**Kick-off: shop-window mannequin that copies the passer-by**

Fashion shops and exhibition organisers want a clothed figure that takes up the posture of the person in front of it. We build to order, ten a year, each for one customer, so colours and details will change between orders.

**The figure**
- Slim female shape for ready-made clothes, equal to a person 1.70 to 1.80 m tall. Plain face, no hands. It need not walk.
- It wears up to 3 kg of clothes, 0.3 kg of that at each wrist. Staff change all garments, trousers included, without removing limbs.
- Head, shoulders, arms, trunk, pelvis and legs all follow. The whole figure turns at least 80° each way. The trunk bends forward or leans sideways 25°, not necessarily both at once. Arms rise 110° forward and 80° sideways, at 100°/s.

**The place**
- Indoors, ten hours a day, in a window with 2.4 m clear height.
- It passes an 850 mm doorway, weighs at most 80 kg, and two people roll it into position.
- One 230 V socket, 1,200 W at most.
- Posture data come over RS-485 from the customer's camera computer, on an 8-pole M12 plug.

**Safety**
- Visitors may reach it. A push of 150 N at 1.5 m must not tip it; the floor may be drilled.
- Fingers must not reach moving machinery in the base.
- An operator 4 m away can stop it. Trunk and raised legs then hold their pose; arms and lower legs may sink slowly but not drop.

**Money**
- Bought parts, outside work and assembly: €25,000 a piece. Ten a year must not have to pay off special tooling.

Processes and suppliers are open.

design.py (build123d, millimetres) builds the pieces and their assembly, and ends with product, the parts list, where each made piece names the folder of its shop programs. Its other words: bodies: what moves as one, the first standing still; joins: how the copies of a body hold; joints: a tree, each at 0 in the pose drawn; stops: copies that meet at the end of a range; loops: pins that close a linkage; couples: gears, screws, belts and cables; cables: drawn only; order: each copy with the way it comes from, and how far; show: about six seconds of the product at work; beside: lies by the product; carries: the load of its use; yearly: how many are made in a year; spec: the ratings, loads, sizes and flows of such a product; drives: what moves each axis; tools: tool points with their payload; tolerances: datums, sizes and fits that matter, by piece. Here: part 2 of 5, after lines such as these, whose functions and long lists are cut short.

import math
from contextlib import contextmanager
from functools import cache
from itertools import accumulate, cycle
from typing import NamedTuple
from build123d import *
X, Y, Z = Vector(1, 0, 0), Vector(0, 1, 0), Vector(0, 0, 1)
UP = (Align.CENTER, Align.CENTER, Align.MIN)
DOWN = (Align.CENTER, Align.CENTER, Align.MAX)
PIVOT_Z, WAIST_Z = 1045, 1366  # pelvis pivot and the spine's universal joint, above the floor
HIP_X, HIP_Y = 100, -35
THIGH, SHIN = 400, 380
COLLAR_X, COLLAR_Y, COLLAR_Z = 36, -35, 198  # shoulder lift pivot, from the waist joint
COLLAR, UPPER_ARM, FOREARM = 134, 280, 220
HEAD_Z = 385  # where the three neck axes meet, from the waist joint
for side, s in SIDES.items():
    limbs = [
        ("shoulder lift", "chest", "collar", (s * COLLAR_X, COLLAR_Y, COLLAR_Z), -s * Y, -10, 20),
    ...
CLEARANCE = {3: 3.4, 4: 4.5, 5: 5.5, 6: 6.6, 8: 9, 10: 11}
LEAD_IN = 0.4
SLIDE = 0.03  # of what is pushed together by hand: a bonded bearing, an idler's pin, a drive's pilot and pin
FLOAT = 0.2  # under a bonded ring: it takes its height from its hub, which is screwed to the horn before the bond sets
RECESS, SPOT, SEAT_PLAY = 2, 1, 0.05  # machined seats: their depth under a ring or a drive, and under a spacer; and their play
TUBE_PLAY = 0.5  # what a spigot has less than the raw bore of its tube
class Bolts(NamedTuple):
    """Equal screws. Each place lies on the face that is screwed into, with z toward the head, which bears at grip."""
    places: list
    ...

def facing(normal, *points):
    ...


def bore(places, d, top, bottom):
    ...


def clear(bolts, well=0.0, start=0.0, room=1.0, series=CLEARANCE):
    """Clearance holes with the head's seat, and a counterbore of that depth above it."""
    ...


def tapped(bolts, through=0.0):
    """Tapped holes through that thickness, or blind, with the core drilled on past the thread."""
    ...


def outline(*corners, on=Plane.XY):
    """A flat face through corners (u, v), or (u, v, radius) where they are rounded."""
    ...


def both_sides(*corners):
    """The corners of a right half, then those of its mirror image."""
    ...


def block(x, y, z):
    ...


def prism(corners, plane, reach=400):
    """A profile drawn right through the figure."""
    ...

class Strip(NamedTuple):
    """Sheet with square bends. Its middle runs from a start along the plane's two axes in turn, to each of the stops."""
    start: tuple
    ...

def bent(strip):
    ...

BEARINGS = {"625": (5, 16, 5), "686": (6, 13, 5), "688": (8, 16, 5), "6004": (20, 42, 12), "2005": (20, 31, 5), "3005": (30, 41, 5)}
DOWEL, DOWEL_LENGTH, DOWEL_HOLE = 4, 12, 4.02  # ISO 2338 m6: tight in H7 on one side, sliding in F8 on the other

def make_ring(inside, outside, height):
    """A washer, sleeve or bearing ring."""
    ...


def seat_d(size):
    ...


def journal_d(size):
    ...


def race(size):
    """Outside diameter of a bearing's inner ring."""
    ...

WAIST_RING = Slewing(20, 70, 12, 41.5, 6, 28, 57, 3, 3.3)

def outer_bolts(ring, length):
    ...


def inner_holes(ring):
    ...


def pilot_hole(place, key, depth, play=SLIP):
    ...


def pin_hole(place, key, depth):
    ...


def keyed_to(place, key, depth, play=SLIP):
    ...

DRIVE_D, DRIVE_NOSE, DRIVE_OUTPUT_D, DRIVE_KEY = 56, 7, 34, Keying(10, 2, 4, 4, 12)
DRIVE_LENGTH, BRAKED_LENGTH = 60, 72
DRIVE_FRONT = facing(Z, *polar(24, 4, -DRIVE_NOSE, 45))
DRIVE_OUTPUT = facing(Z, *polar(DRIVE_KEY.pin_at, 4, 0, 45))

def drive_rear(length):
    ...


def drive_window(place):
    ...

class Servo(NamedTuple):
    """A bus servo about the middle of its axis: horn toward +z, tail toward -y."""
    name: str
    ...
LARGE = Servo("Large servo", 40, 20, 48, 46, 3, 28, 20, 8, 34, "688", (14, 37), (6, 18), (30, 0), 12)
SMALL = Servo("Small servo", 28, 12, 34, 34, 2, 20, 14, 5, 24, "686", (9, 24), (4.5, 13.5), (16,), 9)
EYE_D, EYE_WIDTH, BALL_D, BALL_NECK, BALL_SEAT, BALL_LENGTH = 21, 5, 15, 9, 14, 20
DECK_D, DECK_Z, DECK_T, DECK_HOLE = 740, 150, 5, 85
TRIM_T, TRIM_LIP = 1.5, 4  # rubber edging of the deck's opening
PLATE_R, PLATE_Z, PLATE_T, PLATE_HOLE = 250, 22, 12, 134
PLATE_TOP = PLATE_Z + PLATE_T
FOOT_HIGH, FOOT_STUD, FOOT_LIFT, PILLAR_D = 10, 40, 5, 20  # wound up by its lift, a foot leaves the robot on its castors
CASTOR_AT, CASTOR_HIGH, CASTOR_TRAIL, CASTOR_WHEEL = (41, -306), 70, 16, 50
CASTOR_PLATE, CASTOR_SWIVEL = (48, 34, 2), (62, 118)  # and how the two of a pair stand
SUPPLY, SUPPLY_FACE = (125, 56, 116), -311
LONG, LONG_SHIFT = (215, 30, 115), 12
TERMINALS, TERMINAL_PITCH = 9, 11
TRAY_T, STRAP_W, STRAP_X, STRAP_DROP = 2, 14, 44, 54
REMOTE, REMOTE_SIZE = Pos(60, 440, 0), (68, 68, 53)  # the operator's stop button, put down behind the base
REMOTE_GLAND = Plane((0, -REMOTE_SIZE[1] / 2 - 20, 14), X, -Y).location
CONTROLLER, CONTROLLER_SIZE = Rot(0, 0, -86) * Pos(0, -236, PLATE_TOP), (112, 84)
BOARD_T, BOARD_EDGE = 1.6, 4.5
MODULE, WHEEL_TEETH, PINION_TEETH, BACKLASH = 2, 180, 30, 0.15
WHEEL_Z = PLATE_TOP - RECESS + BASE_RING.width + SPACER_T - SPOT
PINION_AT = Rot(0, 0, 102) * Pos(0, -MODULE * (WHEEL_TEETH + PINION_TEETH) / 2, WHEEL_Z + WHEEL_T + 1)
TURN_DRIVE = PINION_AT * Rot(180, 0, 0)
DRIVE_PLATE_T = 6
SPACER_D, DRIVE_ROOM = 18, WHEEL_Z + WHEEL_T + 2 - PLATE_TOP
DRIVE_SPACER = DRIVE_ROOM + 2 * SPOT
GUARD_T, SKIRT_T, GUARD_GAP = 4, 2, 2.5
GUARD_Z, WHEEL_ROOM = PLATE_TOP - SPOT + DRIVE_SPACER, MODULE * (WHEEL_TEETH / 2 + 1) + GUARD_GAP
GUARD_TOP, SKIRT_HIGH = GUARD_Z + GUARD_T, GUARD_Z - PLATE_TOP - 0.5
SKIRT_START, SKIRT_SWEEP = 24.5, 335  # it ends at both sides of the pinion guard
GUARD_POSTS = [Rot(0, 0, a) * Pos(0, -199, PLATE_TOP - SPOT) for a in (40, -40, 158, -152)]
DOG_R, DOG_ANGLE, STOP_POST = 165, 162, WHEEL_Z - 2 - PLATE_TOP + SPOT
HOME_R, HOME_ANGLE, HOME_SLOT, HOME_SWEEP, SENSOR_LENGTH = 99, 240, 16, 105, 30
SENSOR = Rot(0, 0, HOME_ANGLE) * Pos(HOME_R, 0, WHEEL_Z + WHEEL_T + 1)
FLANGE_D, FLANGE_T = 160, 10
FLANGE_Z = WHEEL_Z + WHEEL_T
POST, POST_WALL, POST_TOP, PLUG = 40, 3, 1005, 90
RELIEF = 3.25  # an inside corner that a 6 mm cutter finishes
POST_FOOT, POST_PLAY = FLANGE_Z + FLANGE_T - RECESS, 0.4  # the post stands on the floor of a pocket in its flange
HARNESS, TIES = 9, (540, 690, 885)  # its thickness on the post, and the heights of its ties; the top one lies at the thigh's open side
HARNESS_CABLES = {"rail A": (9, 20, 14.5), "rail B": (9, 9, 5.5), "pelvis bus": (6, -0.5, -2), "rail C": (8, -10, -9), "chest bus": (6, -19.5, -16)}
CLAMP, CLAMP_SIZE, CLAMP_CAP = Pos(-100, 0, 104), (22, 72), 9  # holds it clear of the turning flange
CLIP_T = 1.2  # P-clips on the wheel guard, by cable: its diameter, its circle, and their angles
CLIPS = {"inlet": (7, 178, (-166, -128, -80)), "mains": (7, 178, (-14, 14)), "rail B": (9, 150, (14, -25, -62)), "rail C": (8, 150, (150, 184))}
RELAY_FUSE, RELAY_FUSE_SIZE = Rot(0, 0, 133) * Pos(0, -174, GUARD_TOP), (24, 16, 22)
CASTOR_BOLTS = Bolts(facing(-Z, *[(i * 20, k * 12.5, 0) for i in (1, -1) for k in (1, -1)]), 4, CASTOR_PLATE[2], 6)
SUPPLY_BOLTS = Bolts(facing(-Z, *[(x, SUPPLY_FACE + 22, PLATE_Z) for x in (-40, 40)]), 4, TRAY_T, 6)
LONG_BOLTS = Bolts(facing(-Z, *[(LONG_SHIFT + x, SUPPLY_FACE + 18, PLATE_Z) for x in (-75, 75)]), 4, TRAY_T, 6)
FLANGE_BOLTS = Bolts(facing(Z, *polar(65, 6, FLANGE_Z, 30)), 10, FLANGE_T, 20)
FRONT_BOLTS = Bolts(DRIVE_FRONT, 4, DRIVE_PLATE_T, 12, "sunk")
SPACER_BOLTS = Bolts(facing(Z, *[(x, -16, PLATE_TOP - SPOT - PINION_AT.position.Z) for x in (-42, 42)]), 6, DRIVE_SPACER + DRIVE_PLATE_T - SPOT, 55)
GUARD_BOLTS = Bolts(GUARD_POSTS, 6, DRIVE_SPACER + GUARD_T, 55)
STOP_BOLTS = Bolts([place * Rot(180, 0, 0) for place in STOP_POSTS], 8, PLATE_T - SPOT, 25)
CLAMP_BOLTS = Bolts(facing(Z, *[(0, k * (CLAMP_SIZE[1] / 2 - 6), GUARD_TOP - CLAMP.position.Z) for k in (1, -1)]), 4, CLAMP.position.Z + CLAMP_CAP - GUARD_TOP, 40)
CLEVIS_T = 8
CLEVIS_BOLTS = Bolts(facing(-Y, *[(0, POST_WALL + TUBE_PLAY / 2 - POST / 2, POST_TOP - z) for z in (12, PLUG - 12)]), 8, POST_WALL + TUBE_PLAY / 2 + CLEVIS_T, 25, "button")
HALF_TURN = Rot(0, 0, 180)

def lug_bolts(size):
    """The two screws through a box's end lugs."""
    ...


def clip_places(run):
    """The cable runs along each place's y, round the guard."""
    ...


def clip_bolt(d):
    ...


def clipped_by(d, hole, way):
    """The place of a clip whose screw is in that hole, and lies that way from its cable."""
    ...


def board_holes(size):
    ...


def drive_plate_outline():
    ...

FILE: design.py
def make_wheel_guard():
    """Covers the wheel, and carries the home sensor, the harness clamp and the cables."""
    with BuildPart() as guard:
        with BuildSketch(Plane.XY.offset(GUARD_Z)):
            Circle(WHEEL_ROOM + SKIRT_T + 3)
            with Locations(*[place * Pos(0, 10, -place.position.Z) for place in GUARD_POSTS]):
                SlotCenterToCenter(20, 20, rotation=90)
            Circle(FLANGE_D / 2 + GUARD_GAP, mode=Mode.SUBTRACT)
        extrude(amount=GUARD_T)
        extrude(TURN_DRIVE * Face(drive_plate_outline().outer_wire().offset_2d(GUARD_GAP)), 2 * DRIVE_PLATE_T, both=True, mode=Mode.SUBTRACT)
        clear(GUARD_BOLTS, start=DRIVE_SPACER)
        for bolts in (CLAMP_BOLTS.at(CLAMP), lug_bolts(RELAY_FUSE_SIZE).at(RELAY_FUSE), *(clip_bolt(d).at(*clip_places(run)) for run, (d, _, _) in CLIPS.items())):
            tapped(bolts, through=GUARD_T)
        bore([SENSOR], 8, SENSOR_LENGTH, 0)  # M8 x 1
    return guard.part


def make_guard_skirt():
    """Shuts the teeth, the stops and their nips away from a finger, from the guard down to the base plate."""
    with BuildPart() as skirt:
        with BuildSketch(Plane.XZ.rotated((0, 0, SKIRT_START))):
            with Locations((WHEEL_ROOM, GUARD_Z)):
                Rectangle(SKIRT_T, SKIRT_HIGH, align=(Align.MIN, Align.MAX))
        revolve(axis=Axis.Z, revolution_arc=SKIRT_SWEEP)
    return skirt.part


def make_stop_post():
    with BuildPart() as post:
        Cylinder((SPACER_D - SEAT_PLAY) / 2, STOP_POST, align=UP)
        chamfer(post.edges().filter_by(GeomType.CIRCLE), 0.3)
        tapped(STOP_BOLTS._replace(places=facing(-Z, (0, 0, 0))))
    return post.part


def harness_jaw(high):
    """A half of the harness clamp, about the cables' middles. A rib in each groove bites the jacket."""
    with BuildPart() as jaw:
        with BuildSketch():
            RectangleRounded(*CLAMP_SIZE, 4)
        extrude(amount=high)
        for d, y, _ in HARNESS_CABLES.values():
            bore(facing(X, (0, y, 0)), d - 0.6, 1, -1)
            bore(facing(X, (0, y, 0)) + facing(-X, (0, y, 0)), d, CLAMP_SIZE[0], 1)
        clear(CLAMP_BOLTS)
    return jaw.part


def make_harness_block():
    return harness_jaw(GUARD_TOP - CLAMP.position.Z)


def make_harness_cap():
    return harness_jaw(CLAMP_CAP)


def make_pinion_guard():
    """Stands on the base plate round the drive's two spacers, and closes both nips of the mesh to a finger."""
    floor, wheel = PLATE_TOP - PINION_AT.position.Z, PINION_AT.inverse() * Pos(0, 0, WHEEL_Z)
    with BuildPart() as guard:
        extrude(outline(*both_sides((24, -38, 14), (55, -29, 12), (55, -7, 8), (39, 5, 10), (39, 42, 3)), on=Plane.XY.offset(floor)), DRIVE_ROOM - 0.5, dir=Z)
        Hole(MODULE * (PINION_TEETH / 2 + 1) + 1.5)
        bore(SPACER_BOLTS.places, SPACER_D + 0.6, DRIVE_SPACER, 0)
        bore([wheel], 2 * WHEEL_ROOM, DRIVE_ROOM, -GUARD_GAP)
    return guard.part


def make_turn_drive_plate():
    with BuildPart() as plate:
        extrude(drive_plate_outline(), DRIVE_PLATE_T, dir=Z)
        drive_window(Location())
        clear(FRONT_BOLTS)
        clear(SPACER_BOLTS.at(Rot(180, 0, 0)))
        bore(SPACER_BOLTS.at(Rot(180, 0, 0)).places, SPACER_D, DRIVE_SPACER, 0)
    return plate.part


def spacer(inside, outside, length):
    with BuildPart() as part:
        Cylinder(outside / 2, length, align=UP)
        chamfer(part.edges().filter_by(GeomType.CIRCLE), 0.3)
        Hole(inside / 2)
    return part.part


def make_drive_spacer():
    return spacer(CLEARANCE[6], SPACER_D - SEAT_PLAY, DRIVE_SPACER)


def make_post_flange():
    with BuildPart() as flange:
        with Locations((0, 0, FLANGE_Z)):
            Cylinder(FLANGE_D / 2, FLANGE_T, align=UP)
        with BuildSketch(Plane.XY.offset(POST_FOOT)):
            RectangleRounded(POST + POST_PLAY, POST + POST_PLAY, POST_WALL * 2)
        extrude(amount=RECESS, mode=Mode.SUBTRACT)
        Hole(POST / 2 - 2 * POST_WALL)  # drains the tube
        clear(FLANGE_BOLTS)
    return flange.part


def make_post():
    with BuildPart() as post:
        with BuildSketch(Plane.XY.offset(POST_FOOT)):
            RectangleRounded(POST, POST, POST_WALL * 2)
            RectangleRounded(POST - 2 * POST_WALL, POST - 2 * POST_WALL, POST_WALL, mode=Mode.SUBTRACT)
        extrude(amount=POST_TOP - POST_FOOT)
        clear(CLEVIS_BOLTS.at(Location(), HALF_TURN))
    return post.part


def make_post_plug():
    """It hangs by its head in the post until the clevis plates are screwed to it."""
    size = POST - 2 * POST_WALL - TUBE_PLAY
    neck = RELIEF + 1
    w, foot = size / 2 - neck - 0.25, POST_TOP - PLUG
    with BuildPart() as plug:
        extrude(outline(*both_sides((w, foot, 3), (w, POST_TOP, neck), (POST / 2, POST_TOP), (POST / 2, POST_TOP + 5, 2)), on=Plane.XZ), size / 2, both=True)
        tapped(CLEVIS_BOLTS, through=size)
    return plug.part


@cache
def make_levelling_foot():
    with BuildPart() as foot:
        Cylinder(15, 5, align=UP)
        fillet(foot.edges().sort_by(Axis.Z)[-1], 2)
        with BuildSketch():
            RegularPolygon(7, 6, major_radius=False)
        extrude(amount=FOOT_HIGH)
        Cylinder(4, FOOT_HIGH + FOOT_STUD, align=UP)
    return foot.part


@cache
def make_castor_head():
    with BuildPart() as head:
        with BuildSketch():
            RectangleRounded(*CASTOR_PLATE[:2], 4)
        extrude(amount=-CASTOR_PLATE[2])
        clear(CASTOR_BOLTS)
        Cylinder(16, 4, align=DOWN)
        Cylinder(6, 8.4, align=DOWN)
        with Locations((0, 0, -6.4)):  # the king pin's riveted end
            Cylinder(8.5, 2, align=DOWN)
    return head.part


CASTOR_AXLE = Location((CASTOR_TRAIL, 0, CASTOR_WHEEL / 2 - CASTOR_HIGH), (90, 0, 0))


@cache
def make_castor_fork():
    low = CASTOR_AXLE.position.Z - 8
    with BuildPart() as fork:
        with BuildSketch(Plane.XY.offset(-4.2)):
            Circle(18)
            Circle(6.1, mode=Mode.SUBTRACT)
        extrude(amount=-2)
        for y in (11, -13):
            extrude(outline((-12, -6), (12, -6), (CASTOR_TRAIL + 12, low, 7), (CASTOR_TRAIL - 10, low, 7), on=Plane.XZ.offset(y)), 2, dir=-Y)
        with Locations(CASTOR_AXLE):
            Cylinder(3, 30)
    return fork.part


@cache
def make_castor_wheel():
    with BuildPart() as wheel:
        with Locations(CASTOR_AXLE):
            Cylinder(CASTOR_WHEEL / 2, 18)
            fillet(wheel.edges().filter_by(GeomType.CIRCLE), 3.6)
            Cylinder(7, 21.6)
            Hole(3.1)
    return wheel.part


def enclosed_supply(size, shift, bolts):
    """It stands on edge, with vents in its ends."""
    with BuildPart() as supply:
        with Locations((shift, SUPPLY_FACE + size[1] / 2, PLATE_Z)):
            Box(*size, align=UP)
        chamfer(supply.edges().filter_by(Axis.X).group_by(Axis.Z)[-1], 1.5)
        for k in (1, -1):
            with Locations(Plane((shift + k * size[0] / 2, SUPPLY_FACE + size[1] / 2, PLATE_Z + size[2] / 2), Y, k * X)):
                with GridLocations(size[1] / 2 - 2, 11, 2, 9):
                    Box(size[1] / 2 - 9, 5, 4, mode=Mode.SUBTRACT)
        bore(facing(-Y, *[(shift + x, SUPPLY_FACE, PLATE_Z + z) for x, z in ((-48, 24), (-48, 42), (-30, 26), (-8, 48), (22, 70), (22, 82))]), 5, 0, -2)
        bore(bolts.places, bolts.m, 0, -5)
    return supply.part


def make_drive_supply():
    """Beside the vents of one end stands a row of signal terminals between barriers."""
    with BuildPart() as supply:
        add(enclosed_supply(SUPPLY, 0, SUPPLY_BOLTS))
        with Locations(Plane((SUPPLY[0] / 2, SUPPLY_FACE + SUPPLY[1] / 4 + 1, PLATE_Z + SUPPLY[2] / 2), Y, X)):
            Box(SUPPLY[1] / 2 - 8, TERMINALS * TERMINAL_PITCH + 2, 8)
            with GridLocations(0, TERMINAL_PITCH, 1, TERMINALS):
                Box(SUPPLY[1] / 2 - 12, TERMINAL_PITCH - 2, 4, align=UP, mode=Mode.SUBTRACT)
                Cylinder(3, 2, align=UP)
    return supply.part


def make_servo_supply():
    """Its lid is perforated over the terminals' half."""
    with BuildPart() as supply:
        add(enclosed_supply(LONG, LONG_SHIFT, LONG_BOLTS))
        with Locations(Plane((LONG_SHIFT + LONG[0] / 3, SUPPLY_FACE, PLATE_Z + LONG[2] / 2), X, -Y)):
            with GridLocations(12, 12, 5, 8):
                Cylinder(3, 2, align=DOWN, mode=Mode.SUBTRACT)
    return supply.part


def make_lugged_box(size):
    with BuildPart() as box:
        Box(*size, align=UP)
        fillet(box.edges().filter_by(Axis.Z), 3)
        Box(size[0] + 24, 14, 2, align=UP)
        clear(lug_bolts(size))
    return box.part


def make_mains_inlet():
    with BuildPart() as inlet:
        Box(31, 51.5, 3, align=UP)
        with BuildSketch():
            RectangleRounded(27.3, 47.3, 1.5)
        extrude(amount=-24)
        with Locations((0, -13.5, 3)):
            Box(23, 16, 16, align=DOWN, mode=Mode.SUBTRACT)
        with Locations((0, 14, 3)):  # rocker
            Box(19, 13, 3, align=UP)
        with Locations((0, 0, -TRAY_T)):  # snaps
            Box(28.5, 12, 4, align=DOWN)
    return inlet.part


def make_stop_body():
    with BuildPart() as body:
        Cylinder(14.75, 11, align=UP)
        Cylinder(11, 14, align=DOWN)
        with Locations((0, 0, -14)):  # two contact blocks
            Box(15, 15, 33, align=DOWN)
        bore([Location()], 16.1, 11, -8)
    return body.part


def make_stop_head():
    with BuildPart() as head:
        with Locations((0, 0, 20)):
            Cylinder(20, 19, align=UP)
            fillet(head.edges().sort_by(Axis.Z)[-1], 9)
            Cylinder(8, 23, align=DOWN)
    return head.part


def make_remote_box():
    with BuildPart() as box:
        with BuildSketch():
            RectangleRounded(*REMOTE_SIZE[:2], 5)
        extrude(amount=REMOTE_SIZE[2])
        fillet(box.edges().group_by(Axis.Z)[-1], 2)
        with Locations(REMOTE_GLAND):
            Cylinder(10, 20, align=DOWN)
        with Locations((0, 0, REMOTE_SIZE[2])):
            Cylinder(14.75, 11, align=UP)
        bore([Pos(0, 0, REMOTE_SIZE[2])], 16.1, 11, -8)
    return box.part


def make_home_sensor():
    with BuildPart() as sensor:
        Cylinder(4, SENSOR_LENGTH, align=UP)
        chamfer(sensor.edges().filter_by(GeomType.CIRCLE), 0.5)
    return sensor.part


@cache
def make_p_clip(d):
    """Drawn shut; its cable runs along y."""
    bolt = clip_bolt(d)
    with BuildPart() as clip:
        with BuildSketch(Plane.XZ):
            Rectangle(bolt.places[0].position.X + bolt.m + 1, 2 * CLIP_T, align=(Align.MIN, Align.MIN))
            with Locations((0, d / 2 + CLIP_T)):
                Circle(d / 2 + CLIP_T)
                Circle(d / 2, mode=Mode.SUBTRACT)
        extrude(amount=bolt.m + 1, both=True)
        clear(bolt)
    return clip.part


def make_edge_trim():
    r = DECK_HOLE / 2
    with BuildPart() as trim:
        with Locations((0, 0, DECK_Z - DECK_T / 2)):
            Cylinder(r + TRIM_T + TRIM_LIP, DECK_T + 2 * TRIM_T)
            Hole(r)
            fillet(trim.edges().filter_by(GeomType.CIRCLE), 1)
            add(Pos(0, 0, -DECK_T / 2) * make_ring(2 * (r + TRIM_T), 2 * DECK_HOLE, DECK_T), mode=Mode.SUBTRACT)
    return trim.part


def make_cable_tie(width, depth, corner):
    """Drawn shut round a bar and the harness on its -x side."""
    x, y = width / 2, depth / 2
    loop = lambda t: outline((x + t, -y - t, corner + t), (x + t, y + t, corner + t), (-x - HARNESS - t, y + t, 4 + t), (-x - HARNESS - t, -y - t, 4 + t))
    with BuildPart() as tie:
        extrude(loop(1.2), 2.4, both=True)
        with Locations((0, y + 2.5, 0)):
            Box(8, 5, 8)
        extrude(loop(0), 4, both=True, mode=Mode.SUBTRACT)
    return tie.part


def make_data_socket():
    with BuildPart() as part:
        with BuildSketch():
            RegularPolygon(8, 6, major_radius=False)
        extrude(amount=3)
        Cylinder(6, 26)
        bore([Location()], 8.2, 13, 4)
    return part.part


def board(size):
    with BuildPart() as part:
        with BuildSketch():
            RectangleRounded(*size, 3)
        extrude(amount=BOARD_T)
        bore(board_holes(size), 3.2, BOARD_T, 0)
    return part.part


def make_controller_board():
    return board(CONTROLLER_SIZE)


def make_hub_board():
    with BuildPart() as hub:
        add(board(HUB_SIZE))
        bore([Pos(HUB_INLET) * Pos(INLET_PEG, 0)], 3, BOARD_T, 0)
    return hub.part


def make_chest_board():
    """The hub board's laminate, with the arms' lighter fuses."""
    return make_hub_board()


# ---------------------------------------------------------------- pelvis, about its pivot
PIN_D = BEARINGS["6004"][0]
HUB_HALF, HUB_LIP, HUB_R, HUB_WING = 17, 2, 28, 46
YOKE_T, YOKE_TOP, YOKE_BACK, BEND_R = 5, 50, 45, 5
PELVIS_Z, PELVIS_T = YOKE_TOP + 1, 6
PLATFORM_Z, PLATFORM_T, PLATFORM = 66, 8, 60
RETAINER_T, SHIM = 2, 0.5  # the shims are chosen, from 0.1 to 1, so that the stack fills the clevis
CRANK, LINK, LEVER = 24, 38, 52  # the pelvis gets 2.16 times the drive's torque, or more
LINK_PIN = Vector(-14, 0, LEVER)  # on the front clevis plate
CRANK_AXIS = Vector(LINK_PIN.X + LINK, 0, LEVER + CRANK)
LINK_GAP, LINK_T, LINK_W, LINK_LIP, CRANK_T = 6, BEARINGS["625"][2], 24, 1.5, 6
LINK_SPACER_D, TILT_SPACER_D = 8, 12
LINK_Y = SPOT - POST / 2 - CLEVIS_T - LINK_GAP
CRANK_Y = LINK_Y - LINK_T - LINK_GAP
TILT_DRIVE = Plane(CRANK_AXIS + Y * (CRANK_Y - CRANK_T), -Z, Y).location
TILT_SPACER = SPOT - HUB_HALF - (CRANK_Y - CRANK_T - DRIVE_NOSE + DRIVE_PLATE_T)
TILT_BOLT_X, TILT_BOLT_Z = 39, 31  # they pass under the holes in the hub's wings
HUB_SIZE = (76, 50)
HUB_INLET, INLET_PEG = (-38, 0), 8.65  # the mouth of its Molex Mega-Fit, at the board's edge, and that one's peg
HUB_PLUGS = {"bus": (-18, -16), "right": (0, -16), "left": (18, -16), "trunk 1": (-14, 16), "trunk 2": (2, 16), "trunk 3": (18, 16)}
PELVIS_BOARD = Pos(0, 61, PELVIS_Z + PELVIS_T)
TAB_T = 5

HIP_TWIST = Pos(0, 0, YOKE_TOP) * Rot(0, 180, 0)  # drives at the hip, about its centre
HIP_SPREAD = Plane((0, YOKE_BACK - DRIVE_NOSE, 0), X, -Y).location
HIP_SWING = Plane((33, 0, 0), Y, X).location
HIPS = [Pos(s * HIP_X, HIP_Y, 0) for s in (1, -1)]
YOKE_STRIP = Strip((-20, YOKE_TOP - YOKE_T / 2), (YOKE_BACK - YOKE_T / 2, -DRIVE_D / 2), YOKE_T, BEND_R)
CROSS_STRIP = Strip((19, HIP_SPREAD.position.Y - YOKE_T / 2), (HIP_SWING.position.X - BRAKED_LENGTH - YOKE_T / 2, -25), YOKE_T, BEND_R, Plane.XY)
CAP_T = 4
PIN_BOLT = Bolts(facing(-Y, (0, 1 - POST / 2 - CLEVIS_T, 0)), 8, 1 + CAP_T, 20)
PLATFORM_BOLTS = Bolts(facing(Z, *[(i * 7, k * (POST + CLEVIS_T) / 2, PLATFORM_Z) for i in (1, -1) for k in (1, -1)]), 4, PLATFORM_T, 16, "sunk")
RETAINER_BOLTS = Bolts(facing(-Y, (-24.5, -HUB_HALF, 0), (24.5, -HUB_HALF, 0)), 3, RETAINER_T, 10)
WING_BOLTS = Bolts(facing(Z, *[(i * 40, k * 9, PELVIS_Z) for i in (1, -1) for k in (1, -1)]), 5, PELVIS_T, 16, "sunk")
TILT_BOLTS = Bolts(facing(-Y, *[(s * TILT_BOLT_X, SPOT - HUB_HALF, TILT_BOLT_Z) for s in (-1, 1)]), 5, TILT_SPACER + DRIVE_PLATE_T, 50)
CRANK_BOLTS = Bolts(DRIVE_OUTPUT, 4, CRANK_T, 12, "sunk")
LINK_BOLT = Bolts(facing(-Y, LINK_PIN - Y * (POST / 2 + CLEVIS_T - SPOT)), 5, LINK_GAP + LINK_T, 16, "button")
CRANK_PIN = Bolts(facing(Z, (0, CRANK, CRANK_T)), 5, LINK_GAP + LINK_T, 16, "button")
YOKE_BOLTS = Bolts(DRIVE_OUTPUT, 4, YOKE_T, 12)
SPREAD_BOLTS = Bolts(DRIVE_FRONT, 4, YOKE_T, 12, "sunk").at(HIP_SPREAD)
SWING_BOLTS = Bolts(drive_rear(BRAKED_LENGTH), 4, YOKE_T, 12).at(HIP_SWING)
PELVIS_TABS = {half: Bolts(facing(Z, *[(s * HIP_X, HIP_Y + k * 40, PELVIS_Z + PELVIS_T) for s in (1, -1)]), 4, TAB_T, 10) for half, k in (("front", -1), ("back", 1))}


def make_clevis_plate():
    low = POST_TOP - PLUG - PIVOT_Z
    with BuildPart() as plate:
        extrude(outline(*both_sides((POST / 2, low, 4), (POST / 2, 43, 6), (PLATFORM / 2, 52, 4), (PLATFORM / 2, PLATFORM_Z)), on=Plane.XZ.offset(POST / 2)), CLEVIS_T, dir=-Y)
        with Locations(Plane.XZ):
            Hole(PIN_D / 2)
        clear(CLEVIS_BOLTS.at(Pos(0, 0, -PIVOT_Z)))
        tapped(PLATFORM_BOLTS)
        tapped(LINK_BOLT, through=CLEVIS_T)
        bore(LINK_BOLT.places, LINK_SPACER_D, SPOT, 0)
    return plate.part


def make_pivot_pin():
    end = POST / 2 + CLEVIS_T
    with BuildPart() as pin:
        with Locations(Plane.XZ.offset(-end)):
            Cylinder(PIN_D / 2 - 0.01, 2 * end - 1, align=UP)
            Cylinder(PIN_D / 2 + 2.5, 2, align=DOWN)
        chamfer(pin.edges().filter_by(GeomType.CIRCLE).sort_by(Axis.Y)[0], 1)
        tapped(PIN_BOLT)
    return pin.part


def make_pivot_cap():
    return spacer(8.4, 26, CAP_T)


def make_pivot_collar():
    return spacer(PIN_D + 0.1, race("6004") - 1, POST / 2 - HUB_HALF - SHIM)


def make_pivot_sleeve():
    return spacer(PIN_D + 0.1, race("6004") - 1, 2 * (HUB_HALF - BEARINGS["6004"][2]))

def seat(place, size, depth, lip, opening=0):
    """A bearing's seat with its lead-in, and the opening in the lip that stops it."""
    inside, outside, _ = BEARINGS[size]
    bore([place], seat_d(size), 0, -depth)
    bore([place], opening or outside - round(0.3 * (outside - inside)), 0, -depth - lip)
    with Locations(place):
        Cone(seat_d(size) / 2, seat_d(size) / 2 + LEAD_IN, LEAD_IN, align=DOWN, mode=Mode.SUBTRACT)


def make_pelvis_hub():
    with BuildPart() as hub:
        extrude(outline(*both_sides((HUB_R, -HUB_R, HUB_R), (HUB_R, 8, 10), (HUB_WING, 26, 8), (HUB_WING, PELVIS_Z), (33, PELVIS_Z), (33, 34, 8)), on=Plane.XZ.offset(HUB_HALF)), 2 * HUB_HALF + HUB_LIP, dir=Y)
        seat(facing(-Y, (0, -HUB_HALF, 0))[0], "6004", 2 * HUB_HALF, HUB_LIP)
        for bolts in (WING_BOLTS, TILT_BOLTS, RETAINER_BOLTS):
            tapped(bolts)
        bore(TILT_BOLTS.places, TILT_SPACER_D, SPOT, 0)
    return hub.part


def make_bearing_retainer():
    """Holds the outer rings in the hub, against its lip."""
    with BuildPart() as plate:
        with BuildSketch(Plane.XZ.offset(HUB_HALF)):
            Circle(HUB_R)
            Circle(BEARINGS["6004"][1] / 2 - 3.5, mode=Mode.SUBTRACT)
        extrude(amount=RETAINER_T)
        clear(RETAINER_BOLTS)
    return plate.part


def make_pelvis_plate():
    half = [(HUB_SIZE[0] / 2 + 2, 88, 6), (HUB_SIZE[0] / 2 + 2, 50, 8), (66, 28, 10), (HIP_X + 12, HIP_Y + 49, 8), (HIP_X + 31, HIP_Y + 18, 14), (HIP_X + 31, HIP_Y - 18, 14), (HIP_X + 10, HIP_Y - 49, 7), (HIP_X - 10, HIP_Y - 49, 7),
            (HIP_X - 31, HIP_Y - 18, 14), (60, -HUB_HALF, 8), (33, -HUB_HALF, 2), (33, HUB_HALF, 3), (45, HUB_HALF + 2, 3), (45, 33, 4)]
    with BuildPart() as plate:
        extrude(outline(*both_sides(*half), on=Plane.XY.offset(PELVIS_Z)), PELVIS_T, dir=Z)
        for hip in HIPS:
            drive_window(hip * HIP_TWIST)
            clear(FRONT_BOLTS.at(hip * HIP_TWIST))
        clear(WING_BOLTS)
        for bolts in PELVIS_TABS.values():
            tapped(bolts, through=PELVIS_T)
        bore([PELVIS_BOARD * hole for hole in board_holes(HUB_SIZE)], 3, 0, -PELVIS_T)
    return plate.part


def make_tilt_plate():
    x, z = CRANK_AXIS.X, CRANK_AXIS.Z
    with BuildPart() as plate:
        extrude(outline((-48, 23, 6), (48, 23, 6), (x + 30, z - 20, 20), (x + 30, z + 30, 22), (x - 26, z + 30, 20), (-48, 40, 8), on=Plane.XZ.offset(HUB_HALF - SPOT + TILT_SPACER)), DRIVE_PLATE_T, dir=-Y)
        drive_window(TILT_DRIVE)
        clear(FRONT_BOLTS.at(TILT_DRIVE))
        clear(TILT_BOLTS)
        bore(facing(-Y, LINK_PIN + X * 3), 15, 80, 0)  # way for the driver to the link's pin
    return plate.part


def make_tilt_spacer():
    return spacer(CLEARANCE[5], TILT_SPACER_D - SEAT_PLAY, TILT_SPACER)


def make_tilt_crank():
    with BuildPart() as crank:
        extrude(outline(*both_sides((18, -18, 17), (18, 8, 17), (6, CRANK + 8, 7))), CRANK_T, dir=Z)
        keyed_to(Location(), DRIVE_KEY, CRANK_T)
        clear(CRANK_BOLTS)
        tapped(CRANK_PIN, through=CRANK_T)
    return crank.part


def make_tilt_link():
    """Its seats open to opposite sides, so the two lips hold it between the bearings, whose inner rings are screwed fast."""
    with BuildPart() as link:
        with BuildSketch(Plane.XY.offset(-LINK_LIP)):
            with Locations((LINK / 2, 0)):
                SlotCenterToCenter(LINK, LINK_W)
        extrude(amount=LINK_T + 2 * LINK_LIP)
        for place in facing(Z, (0, 0, LINK_T + LINK_LIP)) + facing(-Z, (LINK, 0, -LINK_LIP)):
            seat(place, "625", LINK_T + LINK_LIP, LINK_LIP)
    return link.part


def make_link_spacer():
    return spacer(5.1, LINK_SPACER_D - SEAT_PLAY, LINK_GAP)


def make_hip_yoke():
    """From the twist drive's output back and down to the spread drive's case."""
    with BuildPart() as yoke:
        extrude(bent(YOKE_STRIP), DRIVE_D / 2, both=True)
        fillet(yoke.edges().filter_by(Axis.Z).group_by(Axis.Y)[0], 18)
        fillet(yoke.edges().filter_by(Axis.Y).group_by(Axis.Z)[0], 12)
        keyed_to(HIP_TWIST, DRIVE_KEY, YOKE_T)
        clear(YOKE_BOLTS.at(HIP_TWIST))
        drive_window(HIP_SPREAD)
        clear(SPREAD_BOLTS)
    return yoke.part


def make_hip_cross():
    """From the spread drive's output round to the back of the swing drive's case."""
    with BuildPart() as cross:
        extrude(bent(CROSS_STRIP), 25, both=True)
        fillet(cross.edges().filter_by(Axis.X).group_by(Axis.Y)[0], 8)
        fillet(cross.edges().filter_by(Axis.Y).group_by(Axis.X)[-1], 16)
        keyed_to(HIP_SPREAD, DRIVE_KEY, YOKE_T)
        clear(YOKE_BOLTS.at(HIP_SPREAD))
        clear(SWING_BOLTS)
        bore([HIP_SWING], 24, -BRAKED_LENGTH, -BRAKED_LENGTH - YOKE_T)
    return cross.part


# ---------------------------------------------------------------- limbs: tubes, tees and forks
class Limb(NamedTuple):
    """The parts that one size of limb shares. A tee is drawn with its shoulder at z = 0 and its spigot toward -z."""
    servo: Servo
    tube: float
    spigot: float
    m: int
    side_holes: tuple
    shell_holes: tuple
    fork: float  # half the room between the cheeks
    head: float
    head_m: int
    drop: float  # from the hinge to the tee's shoulder

    @property
    def plug(self):
        return self.tube - 2 * TUBE_WALL - TUBE_PLAY

    def side_bolts(self):
        return Bolts(facing(X, *[(self.plug / 2, 0, -z) for z in self.side_holes]), self.m, TUBE_WALL + TUBE_PLAY / 2, 16 if self.m > 3 else 14)

    def shell_bolts(self, way=Y):
        return Bolts(facing(way, *[way * (self.plug / 2) - Z * z for z in self.shell_holes]), 3, TUBE_WALL + TUBE_PLAY / 2 + BOSS_FLOOR, 14)

    def head_bolts(self, side, grip=None):
        return Bolts(facing(side * X, *[(side * self.fork, 0, self.head * k) for k in (0.22, 0.78)]), self.head_m, grip or CHEEK_T, 16 if self.head_m > 4 else 12, "sunk")

    def tail_bolts(self):
        return Bolts(self.servo.tail_holes(), 3, TEE_FLANGE, 14).at(Pos(0, 0, TEE_FLANGE + self.servo.tail) * Rot(0, 180, 0) * HINGE_SERVO)


TUBE_WALL, TEE_FLANGE, CHEEK_T, BOSS_FLOOR = 2, 8, 4, 4
HEAD_WAY = 1.5  # round a screw's head that passes through a wall
LEG = Limb(LARGE, 25, 44, 4, (12, 37), (20, 29), 33, 25, 5, 78)
ARM = Limb(SMALL, 20, 34, 3, (10, 29), (16.5, 23), 24.5, 18, 4, 60)
HINGE_SERVO = Plane((0, 0, 0), -Y, X).location  # at a knee or elbow: horn toward +x, tail up
THIGH_TEE = Pos(0, 0, -87)
THIGH_PLATE_T = 8
THIGH_BOLTS = Bolts(DRIVE_OUTPUT, 4, THIGH_PLATE_T, 16).at(HIP_SWING)
THIGH_TEE_BOLTS = LEG.head_bolts(1, THIGH_PLATE_T).at(THIGH_TEE)
ANKLE_TEE = Pos(0, 0, 30 - SHIN) * Rot(0, 180, 0)
ANKLE_PLAY, ANKLE_WASHER = 0.8, 1  # the rubber washers are squeezed by a fifth
ANKLE_BOLT = Bolts(facing(X, (-16, 0, 0)), 6, 32, 40)
FOREARM_TUBE = 110


def leg_dowels(side):
    """Two dowels between the screws of a leg's tee take the hip's or the knee's torque. Their holes are reamed with plate and tee screwed together, and the two stay a pair."""
    return facing(side * X, *[(side * LEG.fork, y, LEG.head / 2) for y in (6, -6)])


def tail_tee_place(limb, length):
    return Pos(0, 0, limb.servo.tail + TEE_FLANGE - length) * Rot(0, 180, 0)


def spigot_holes(limb):
    tapped(limb.side_bolts(), through=limb.plug)
    tapped(limb.shell_bolts(), through=limb.plug)


def tee(limb, half, high):
    w = limb.plug / 2
    with BuildPart() as part:
        with BuildSketch(Plane.XZ):
            Polygon(*both_sides((w - 1, -limb.spigot), (w, 1 - limb.spigot), (w, 0), (half, 0), (half, high)), align=None)
            with Locations((w, -RELIEF), (-w, -RELIEF)):  # so that the tube's end reaches the shoulder
                Circle(RELIEF, mode=Mode.SUBTRACT)
        extrude(amount=w, both=True)
        spigot_holes(limb)
    return part.part


def fork_tee(limb):
    with BuildPart() as part:
        add(tee(limb, limb.fork, limb.head))
        for side in (1, -1):
            tapped(limb.head_bolts(side))
            if limb is LEG:
                bore(leg_dowels(side), DOWEL, 0, -DOWEL_LENGTH)
    return part.part


def tail_tee(limb):
    with BuildPart() as part:
        add(tee(limb, limb.servo.thick / 2 + 0.5, TEE_FLANGE))
        clear(limb.tail_bolts())
    return part.part


def tube(limb, top, bottom, *bolts, inner=()):
    with BuildPart() as part:
        with BuildSketch(Plane.XY.offset(bottom)):
            Rectangle(limb.tube, limb.tube)
            Rectangle(limb.tube - 2 * TUBE_WALL, limb.tube - 2 * TUBE_WALL, mode=Mode.SUBTRACT)
        extrude(amount=top - bottom)
        for holes in bolts:
            clear(holes._replace(head="cap"))
        for holes in inner:  # through the near wall, the heads reach the far one
            clear(holes, well=limb.tube, room=HEAD_WAY)
    return part.part


def horn_bolts(servo, face):
    """Through a cheek whose inner face lies that far from the servo's middle."""
    grip = face + CHEEK_T - servo.horn
    return Bolts(servo.horn_holes(), 3, grip, 2 * math.ceil(grip / 2 + 2.5), "sunk")


def cheek_hub(servo, place, face, side):
    """What reaches from a cheek to its servo: a boss on the horn, or a pin that slides into the idler bearing."""
    inside, width = BEARINGS[servo.idler][0] - SLIDE, BEARINGS[servo.idler][2]
    with Locations(place * facing(-side * Z, (0, 0, side * face))[0]):
        if side < 0:
            Cylinder(race(servo.idler) / 2 - 0.1, face - servo.thick / 2, align=UP)
            Cylinder(inside / 2, face - servo.thick / 2 + width - LEAD_IN, align=UP)
            with Locations((0, 0, face - servo.thick / 2 + width - LEAD_IN)):
                Cone(inside / 2, inside / 2 - LEAD_IN, LEAD_IN, align=UP)
        elif face > servo.horn:
            Cylinder(servo.horn_d / 2, face - servo.horn, align=UP)
    if side > 0:
        keyed_to(place * Pos(0, 0, servo.horn), servo.key, face + CHEEK_T - servo.horn)
        clear(horn_bolts(servo, face).at(place))


def hinge_cheek(limb, side):
    r = limb.servo.horn_d / 2 + 2
    with BuildPart() as cheek:
        extrude(outline(*both_sides((limb.plug / 2, -limb.drop - 2, 3), (r, -r, r), (r, r, r)), on=Plane.YZ.offset(side * limb.fork)), CHEEK_T, dir=side * X)
        cheek_hub(limb.servo, HINGE_SERVO, limb.fork, side)
        clear(limb.head_bolts(side).at(Pos(0, 0, -limb.drop)))
        if limb is LEG and side > 0:
            bore([SHIN_TEE * place for place in leg_dowels(side)], DOWEL_HOLE, CHEEK_T, 0)
    return cheek.part


def make_thigh_plate():
    with BuildPart() as plate:
        extrude(outline(*both_sides((12, THIGH_TEE.position.Z - 3, 4), (19, -19, 19), (19, 19, 19)), on=Plane.YZ.offset(LEG.fork)), THIGH_PLATE_T, dir=X)
        keyed_to(HIP_SWING, DRIVE_KEY, THIGH_PLATE_T)
        clear(THIGH_BOLTS)
        clear(THIGH_TEE_BOLTS)
        bore([THIGH_TEE * place for place in leg_dowels(1)], DOWEL_HOLE, THIGH_PLATE_T, 0)
    return plate.part


def make_leg_tee():
    return fork_tee(LEG)


def make_knee_tee():
    return tail_tee(LEG)


def make_knee_horn_cheek():
    return hinge_cheek(LEG, 1)


def make_knee_idler_cheek():
    return hinge_cheek(LEG, -1)


KNEE_TEE, SHIN_TEE = tail_tee_place(LEG, THIGH), Pos(0, 0, -LEG.drop)
ELBOW_TEE, FOREARM_TEE = tail_tee_place(ARM, UPPER_ARM), Pos(0, 0, -ARM.drop)
NECK_TEE = Pos(0, 0, -SMALL.tail - TEE_FLANGE)
THIGH_SHELL_BOLTS = LEG.shell_bolts().at(THIGH_TEE)
CALF_BOLTS, SHIN_BOLTS = LEG.shell_bolts().at(SHIN_TEE), LEG.shell_bolts().at(ANKLE_TEE)
ARM_SHELL_BOLTS = ARM.shell_bolts(-Y).at(ELBOW_TEE)
ARM_SHELL_BOLTS = ARM_SHELL_BOLTS._replace(places=ARM_SHELL_BOLTS.places[1:])
FOREARM_BOLTS, NECK_SLEEVE_BOLTS = ARM.shell_bolts().at(FOREARM_TEE), ARM.shell_bolts().at(NECK_TEE)
# Clips on the thigh and the upper arm take the pull of the leads that cross the joints above them. The left one and the right one have a hole each.
THIGH_CLIPS = {s: clipped_by(6, facing(s * X, (s * LEG.tube / 2, 0, z))[0], Y) for s, z in ((1, -215), (-1, -201))}
ARM_CLIPS = {s: clipped_by(3, facing(s * X, (s * ARM.tube / 2, 0, z))[0], Y) for s, z in ((1, -145), (-1, -157))}


def clip_stud(d):
    """A tube's wall is too thin for a thread: there a clip's screw comes from inside, and takes a lock nut."""
    bolt = clip_bolt(d)
    return Bolts([behind(bolt)], bolt.m, TUBE_WALL, 2 * bolt.m + 4)


def make_thigh_tube():
    return tube(LEG, THIGH_TEE.position.Z, KNEE_TEE.position.Z, LEG.side_bolts().at(THIGH_TEE, KNEE_TEE), THIGH_SHELL_BOLTS, inner=[clip_stud(6).at(*THIGH_CLIPS.values())])


def make_shin_tube():
    return tube(LEG, SHIN_TEE.position.Z, ANKLE_TEE.position.Z, LEG.side_bolts().at(SHIN_TEE, ANKLE_TEE), CALF_BOLTS, SHIN_BOLTS)


def make_ankle_link():
    w, eye_z = LEG.plug / 2, ANKLE_TEE.position.Z + SHIN
    with BuildPart() as link:
        extrude(outline(*both_sides((w - 1, -LEG.spigot), (w, 1 - LEG.spigot), (w, eye_z + w, w)), on=Plane.YZ), w, both=True)
        spigot_holes(LEG)
        with Locations(Plane((0, 0, eye_z), z_dir=X)):
            Hole(3.05)
    return link.part


def make_arm_tee():
    return fork_tee(ARM)


def make_elbow_tee():
    return tail_tee(ARM)


def make_elbow_horn_cheek():
    return hinge_cheek(ARM, 1)


def make_elbow_idler_cheek():
    return hinge_cheek(ARM, -1)


def make_forearm_tube():
    return tube(ARM, -ARM.drop, -ARM.drop - FOREARM_TUBE, ARM.side_bolts().at(FOREARM_TEE), FOREARM_BOLTS)


# The twist unit of arms and neck, in its servo's frame: a block with a crossed-roller ring, which takes the limb's bending off the servo, and a slotted hub.
# The block sits on the servo's register and the hub on its pilot, so ring and horn share one axis; cap screws in clearance holes pull neither aside.
# Two screws draw one wall of the tube against one jaw of the hub, so the slot has room for any tube of that size.
BLOCK_T, BLOCK_HALF, TWIST_HUB_D = 12, LARGE.thick / 2, 36
HUB_SLOT, SLOT_LEAD = (-ARM.tube / 2, ARM.tube / 2 + TUBE_PLAY), 1
BLOCK_TOP = SMALL.thick / 2 + BLOCK_T
SLOT_FLOOR, TWIST_HUB_TOP = BLOCK_TOP + 5, BLOCK_TOP + 29
BLOCK_BOLTS = Bolts(SMALL.face_holes(1), 3, BLOCK_T - 3, 14)
TWIST_HUB_BOLTS = Bolts(SMALL.horn_holes(), 3, SLOT_FLOOR - SMALL.horn - 4, 16)
PINCH_BOLTS = Bolts(facing(X, *[(-ARM.tube / 2, 0, SLOT_FLOOR + z) for z in (6.5, 17)]), 4, TUBE_WALL, 8)
ARM_TWIST = Plane((0, 0, -47), Y, -Z).location * HALF_TURN  # tail outward
ARM_HUB = Plane((0, 0, -47), Y, -Z).location  # screws from the back
NECK_TWIST = Plane((0, 0, 239 - HEAD_Z), Y, Z).location


def block_bolts(side, grip, length):
    return Bolts(facing(side * X, *[(side * BLOCK_HALF, y, BLOCK_TOP - BLOCK_T / 2) for y in (9, -9)]), 3, grip, length, "sunk")


def make_twist_block():
    with BuildPart() as part:
        extrude(outline(*both_sides((14, -31, 4), (BLOCK_HALF, -14), (BLOCK_HALF, 14), (10, 20, 6)), on=Plane.XY.offset(BLOCK_TOP)), BLOCK_T, dir=-Z)
        seat(Pos(0, 0, BLOCK_TOP), "2005", BEARINGS["2005"][2] + FLOAT, BLOCK_T, SMALL.register)
        clear(BLOCK_BOLTS, well=BLOCK_T)
        for side in (1, -1):
            tapped(block_bolts(side, 0, 6))
    return part.part


def make_twist_hub(turned=False):
    with BuildPart() as hub:
        with Locations((0, 0, SMALL.horn)):
            Cylinder(journal_d("2005") / 2, BLOCK_T, align=UP)
        chamfer(hub.edges().sort_by(Axis.Z)[0], LEAD_IN)
        with Locations((0, 0, BLOCK_TOP)):
            Cylinder(race("2005") / 2 - 0.2, 1, align=UP)
        with Locations((0, 0, TWIST_HUB_TOP)):
            Cylinder(TWIST_HUB_D / 2, TWIST_HUB_TOP - BLOCK_TOP - 1, align=DOWN)
        chamfer(hub.edges().sort_by(Axis.Z)[-1], 1)
        pilot_hole(Pos(0, 0, SMALL.horn), SMALL.key, SLOT_FLOOR - SMALL.horn + 2, play=0)
        if not turned:
            (left, right), mouth = HUB_SLOT, TWIST_HUB_TOP - SLOT_LEAD
            add(prism([(left, SLOT_FLOOR), (right, SLOT_FLOOR), (right, mouth), (right + SLOT_LEAD, TWIST_HUB_TOP), (left - SLOT_LEAD, TWIST_HUB_TOP), (left, mouth)], Plane.XZ), mode=Mode.SUBTRACT)
            pin_hole(Pos(0, 0, SMALL.horn), SMALL.key, TWIST_HUB_TOP)
            clear(TWIST_HUB_BOLTS, well=5)
            clear(PINCH_BOLTS, well=TWIST_HUB_D, room=HEAD_WAY)
            tapped(PINCH_BOLTS, through=TWIST_HUB_D)
    return hub.part


def make_upper_arm_tube():
    return tube(ARM, (ARM_HUB * Pos(0, 0, SLOT_FLOOR)).position.Z, ELBOW_TEE.position.Z, ARM.side_bolts().at(ELBOW_TEE), ARM_SHELL_BOLTS,
                inner=[PINCH_BOLTS.at(ARM_HUB), clip_stud(3).at(*ARM_CLIPS.values())])


def make_neck_tube():
    return tube(ARM, NECK_TEE.position.Z, (NECK_TWIST * Pos(0, 0, SLOT_FLOOR)).position.Z, ARM.side_bolts().at(NECK_TEE), NECK_SLEEVE_BOLTS, inner=[PINCH_BOLTS.at(NECK_TWIST)])


# ---------------------------------------------------------------- waist, about the spine's joint
# Four pillars carry the ring's seat and the upper body. The twist drive hangs under the seat, on one axis with the ring, and gives torque only
TWIST_DRIVE = Pos(0, 0, PIVOT_Z + PLATFORM_Z + PLATFORM_T + 1 + BRAKED_LENGTH - WAIST_Z)
SEAT_D, SEAT_T, SHAFT_FLANGE, SHAFT_D, SHAFT_FLATS = 84, 16, 4, 18, 9
TWIST_PILLARS, TWIST_PILLAR_D = [(i * 24.5, k * 24) for i in (1, -1) for k in (1, -1)], 11
TWIST_PILLAR = 1 + BRAKED_LENGTH - DRIVE_NOSE - RECESS
RING_AT = TWIST_DRIVE * Pos(0, 0, SEAT_T - DRIVE_NOSE)
ABDOMEN_Z, WAIST_PLATE_T = RING_AT.position.Z + WAIST_RING.width + 1, 10
ABDOMEN_TOP = ABDOMEN_Z + WAIST_PLATE_T
CHEST_PLATE_Z = 67
CHEST_PLATE_TOP = CHEST_PLATE_Z + WAIST_PLATE_T
STRUT_DROP, LUG_LENGTH, LUG_OUT = 15, 38, 7  # a lug holds each lower ball that far under the abdomen plate, and that far out from its arm
STRUT_LOW, STRUT_HIGH = Vector(66, -66, ABDOMEN_Z - STRUT_DROP), Vector(82, -72, CHEST_PLATE_Z + WAIST_PLATE_T / 2)
STRUT_PIN = Vector(1, -1, 0).normalized()
SPINE_W, SPINE_T, SPINE_GAP, EAR_T = 26, 22, 22, 7
EAR_FOOT, EAR_LIP, EAR_LIP_T = 28, 3, 4  # an ear's foot straddles its post with two lips, which bear the trunk's twist; its screws only clamp
SPINE_TIE = -88  # where the chest's two cables are held
CROSS, CROSS_T, TRUNNION = 20, 14, 5.5
QUARTER = Rot(0, 180, 0) * Rot(0, 0, 90)  # from the spine's ears to the chest's
EARS = [Location(), HALF_TURN]

PILLAR_FOOT_BOLTS = Bolts(facing(-Z, *[(x, y, PLATFORM_Z + PLATFORM_T) for x, y in TWIST_PILLARS]), 5, PLATFORM_T, 20, "sunk")
PILLAR_HEAD_BOLTS = Bolts(facing(Z, *[(x, y, -DRIVE_NOSE - RECESS) for x, y in TWIST_PILLARS]), 5, 10, 20)
SEAT_BOLTS = Bolts(DRIVE_FRONT, 4, 10, 16)
SHAFT_BOLTS = Bolts(DRIVE_OUTPUT, 4, SHAFT_FLANGE, 12)
SHAFT_SCREW, SHAFT_SCREW_LENGTH = Plane((0, SHAFT_FLATS / 2, ABDOMEN_Z + WAIST_PLATE_T / 2), X, Y).location, 16  # a set screw on one flat takes the play out of both
WAIST_RING_BOLTS = outer_bolts(WAIST_RING, 16)
ABDOMEN_BOLTS = Bolts(inner_holes(WAIST_RING), 3, WAIST_PLATE_T - 2.5, 16).at(RING_AT)
SPINE_BOLTS = Bolts(facing(Z, (-27, 0, ABDOMEN_TOP), (27, 0, ABDOMEN_TOP)), 6, 10, 20)
EAR_BOLTS = Bolts(facing(X, *[(SPINE_W / 2, 0, -SPINE_GAP - z) for z in (8, 20)]), 4, EAR_T, 16, "sunk")
CHEST_POST_BOLTS = Bolts(facing(Z, (0, -7, CHEST_PLATE_Z), (0, 7, CHEST_PLATE_Z)), 5, WAIST_PLATE_T, 20, "sunk")
BAND_TABS = {"front": Bolts(facing(Z, (-11, -46, ABDOMEN_TOP), (11, -46, ABDOMEN_TOP)), 4, TAB_T, 12), "back": Bolts(facing(Z, (-13, 25, ABDOMEN_TOP), (13, 25, ABDOMEN_TOP)), 4, TAB_T, 12)}


def sided(v, s):
    return Vector(s * v.X, v.Y, v.Z)


def strut_bolt(centre, s):
    return Bolts(facing(sided(STRUT_PIN, s), sided(centre - STRUT_PIN * BALL_LENGTH / 2, s)), 5, BALL_LENGTH, 30)


def strut_arm(centre):
    """The two corners of the face on which an actuator's ball is seated."""
    end, across = centre - STRUT_PIN * BALL_LENGTH / 2, Z.cross(STRUT_PIN) * (BALL_SEAT / 2 + 1)
    return [tuple(corner)[:2] for corner in (end - across, end + across)]


STRUT_LUGS = [Plane(sided(STRUT_LOW - STRUT_PIN * BALL_LENGTH / 2, s), sided(STRUT_PIN, s), Z).location for s in (1, -1)]
LUG_BOLTS = Bolts(facing(Z, *[(x - LUG_LENGTH, 0, STRUT_DROP) for x in (7, 18)]), 4, WAIST_PLATE_T, 20)


def make_strut_lug():
    """About the middle of the ball's seat."""
    half = BALL_SEAT / 2 + 1
    with BuildPart() as lug:
        extrude(outline((0, STRUT_DROP), (-LUG_LENGTH, STRUT_DROP), (-LUG_LENGTH, -2, 4), (-16, -half, 10), (0, -half), on=Plane.XZ), half, both=True)
        tapped(LUG_BOLTS)
        tapped(strut_bolt(STRUT_LOW, 1).at(STRUT_LUGS[0].inverse()))
    return lug.part


def make_twist_platform():
    with BuildPart() as platform:
        with BuildSketch(Plane.XY.offset(PLATFORM_Z)):
            RectangleRounded(PLATFORM + 2, PLATFORM + 2, 6)
        extrude(amount=PLATFORM_T)
        clear(PLATFORM_BOLTS)
        clear(PILLAR_FOOT_BOLTS)
    return platform.part


def make_twist_pillar():
    with BuildPart() as pillar:
        Cylinder(TWIST_PILLAR_D / 2, TWIST_PILLAR, align=UP)
        chamfer(pillar.edges().filter_by(GeomType.CIRCLE), 0.3)
        tapped(PILLAR_FOOT_BOLTS._replace(places=facing(-Z, (0, 0, 0)) + facing(Z, (0, 0, TWIST_PILLAR))))
    return pillar.part


def make_twist_seat(turned=False):
    top = Pos(0, 0, SEAT_T - DRIVE_NOSE)
    with BuildPart() as part:
        with Locations((0, 0, -DRIVE_NOSE - RECESS)):
            Cylinder(SEAT_D / 2, SEAT_T + 2 * RECESS, align=UP)
        chamfer(part.edges().filter_by(GeomType.CIRCLE), 0.5)
        Hole(DRIVE_OUTPUT_D / 2 + 1)
        bore([Location()], DRIVE_D + SEAT_PLAY, -DRIVE_NOSE, -DRIVE_NOSE - RECESS)
        bore([top], WAIST_RING.outside + SEAT_PLAY, RECESS, 0)
        bore([top], WAIST_RING.rollers + 6.5, 0, -0.5)  # clear of the inner ring
        if not turned:
            for bolts in (SEAT_BOLTS, PILLAR_HEAD_BOLTS):
                clear(bolts, well=SEAT_T)
            tapped(WAIST_RING_BOLTS.at(top))
    return part.part


SHAFT_TOP = ABDOMEN_TOP - 1 - TWIST_DRIVE.position.Z


def make_twist_shaft(turned=False):
    with BuildPart() as shaft:
        Cylinder(DRIVE_OUTPUT_D / 2 + 0.5, SHAFT_FLANGE, align=UP)
        Cylinder(SHAFT_D / 2, SHAFT_TOP, align=UP)
        chamfer(shaft.edges().sort_by(Axis.Z)[-1], 0.5)
        pilot_hole(Location(), DRIVE_KEY, 2.5)
        if not turned:
            with Locations(*[(0, k * (SHAFT_FLATS + SHAFT_D) / 2, SHAFT_FLANGE) for k in (1, -1)]):
                Box(SHAFT_D + 2, SHAFT_D, SHAFT_TOP, align=UP, mode=Mode.SUBTRACT)
            pin_hole(Location(), DRIVE_KEY, SHAFT_FLANGE)
            clear(SHAFT_BOLTS)
    return shaft.part


def make_abdomen_plate():
    with BuildPart() as plate:
        extrude(outline(*both_sides((18, -54, 6), (24, -50, 4), *strut_arm(STRUT_LOW - STRUT_PIN * LUG_OUT), (36, -22, 12), (36, 14, 10), (21, 33, 6), (5, 33, 2), (5, 21, RELIEF)), on=Plane.XY.offset(ABDOMEN_Z)), WAIST_PLATE_T, dir=Z)
        with Locations((0, 0, ABDOMEN_Z)):  # bears on the inner ring alone
            Cylinder(WAIST_RING.rollers / 2 - 2.75, 1, align=DOWN)
        with BuildSketch(Plane.XY.offset(ABDOMEN_TOP)):  # takes the twist shaft's flats
            RectangleRounded(SHAFT_D + 1.2, SHAFT_FLATS + 0.06, 1.7)
        extrude(amount=-WAIST_PLATE_T - 1, mode=Mode.SUBTRACT)
        bore([SHAFT_SCREW], 5, SEAT_D, 0)
        clear(ABDOMEN_BOLTS, well=WAIST_PLATE_T)
        for bolts in (SPINE_BOLTS, *BAND_TABS.values()):
            tapped(bolts, through=WAIST_PLATE_T)
        clear(LUG_BOLTS.at(*STRUT_LUGS))
    return plate.part


def make_spine():
    foot = ABDOMEN_TOP + SPINE_BOLTS.grip
    with BuildPart() as spine:
        extrude(outline(*both_sides((35, ABDOMEN_TOP), (35, foot, 2), (SPINE_W / 2, foot, 7), (SPINE_W / 2, -SPINE_GAP, 2)), on=Plane.XZ), SPINE_T / 2, both=True)
        clear(SPINE_BOLTS)
        tapped(EAR_BOLTS, through=SPINE_W)
    return spine.part


def make_spine_ear():
    r, low, face = SPINE_T / 2, -SPINE_GAP - EAR_FOOT, SPINE_W / 2
    with BuildPart() as ear:
        extrude(outline(*both_sides((r + EAR_LIP_T, low, 2), (r + EAR_LIP_T, -SPINE_GAP), (r, 2 * EAR_LIP_T - SPINE_GAP, 10), (r, r, r)), on=Plane.YZ.offset(face - EAR_LIP)), EAR_LIP + EAR_T, dir=X)
        add(block((0, face), FAR, (-SPINE_GAP, r)), mode=Mode.SUBTRACT)
        add(block((0, face), (-r - SEAT_PLAY / 2, r + SEAT_PLAY / 2), (low, -SPINE_GAP)), mode=Mode.SUBTRACT)
        seat(facing(-X, (SPINE_W / 2, 0, 0))[0], "688", BEARINGS["688"][2], EAR_T)
        clear(EAR_BOLTS)
    return ear.part


TRUNNIONS = [place for way in (X, -X, Y, -Y) for place in facing(way, way * (CROSS / 2))]


def make_cross_block():
    with BuildPart() as cross:
        with BuildSketch():
            RectangleRounded(CROSS, CROSS, 3)
        extrude(amount=CROSS_T / 2, both=True)
        with Locations(Plane.YZ, Plane.XZ):
            Hole(BEARINGS["688"][0] / 2)
    return cross.part


def make_trunnion():
    inside, _, width = BEARINGS["688"]
    collar = (SPINE_W - CROSS) / 2
    with BuildPart() as pin:
        Cylinder(inside / 2 + 0.015, TRUNNION, align=DOWN)  # pressed into the block
        Cylinder(race("688") / 2 - 0.1, collar, align=UP)
        Cylinder(journal_d("688") / 2, collar + width, align=UP)
        ends = pin.edges().filter_by(GeomType.CIRCLE).sort_by(Axis.Z)
        chamfer([ends[0], ends[-1]], LEAD_IN)
    return pin.part


def make_chest_post():
    with BuildPart() as post:
        with Locations((0, 0, SPINE_GAP)):
            Box(SPINE_T, SPINE_W, CHEST_PLATE_Z - SPINE_GAP, align=UP)
        tapped(EAR_BOLTS.at(QUARTER), through=SPINE_W)
        tapped(CHEST_POST_BOLTS)
    return post.part


# ---------------------------------------------------------------- chest and shoulders
FRAME_T, FRAME_HALF, FRAME_WING, FRAME_NECK = 6, 56, 165, 14
CHEST_MIDDLE = Pos(0, COLLAR_Y, 0)
CHEST_FRAMES = [CHEST_MIDDLE, CHEST_MIDDLE * HALF_TURN]  # front, back
LIFT_SERVO = Plane((0, 0, 0), X, -Y).location  # horn to the front, tail down
SADDLE_HUB, SADDLE_WEB, SADDLE_LEG, HOUSING_T = 8, 2.5, 6, 8
CHEEK_LOW = 35  # the collar's cheeks end above the swing servo's plugs
SWING_SERVO = Plane((COLLAR - LARGE.tail - SADDLE_HUB - LARGE.horn, 0, 0), Y, X).location
SWING_RING = Pos(0, 0, LARGE.horn)  # just beyond the horn, a crossed-roller ring carries the arm
SPREAD_SERVO = Plane((0, 0, 0), -Z, -Y).location  # horn to the front, tail inward
SADDLE_HORN = Pos(-COLLAR, 0, 0) * SWING_SERVO
CHEST_BOARD = Plane((0, BLOCK_HALF, 118), X, -Y).location  # inside the rear frame; it is screwed from behind, and slides out to the side
CHEST_BOARD_BOLTS = Bolts([CHEST_BOARD * hole * Rot(180, 0, 0) for hole in board_holes(HUB_SIZE)], 3, FRAME_T, 10)
FRAME_FOOT_BOLTS = Bolts(facing(-Z, *[(x, -BLOCK_HALF - FRAME_T / 2, CHEST_PLATE_TOP) for x in (-23, 23)]), 3, WAIST_PLATE_T, 16)
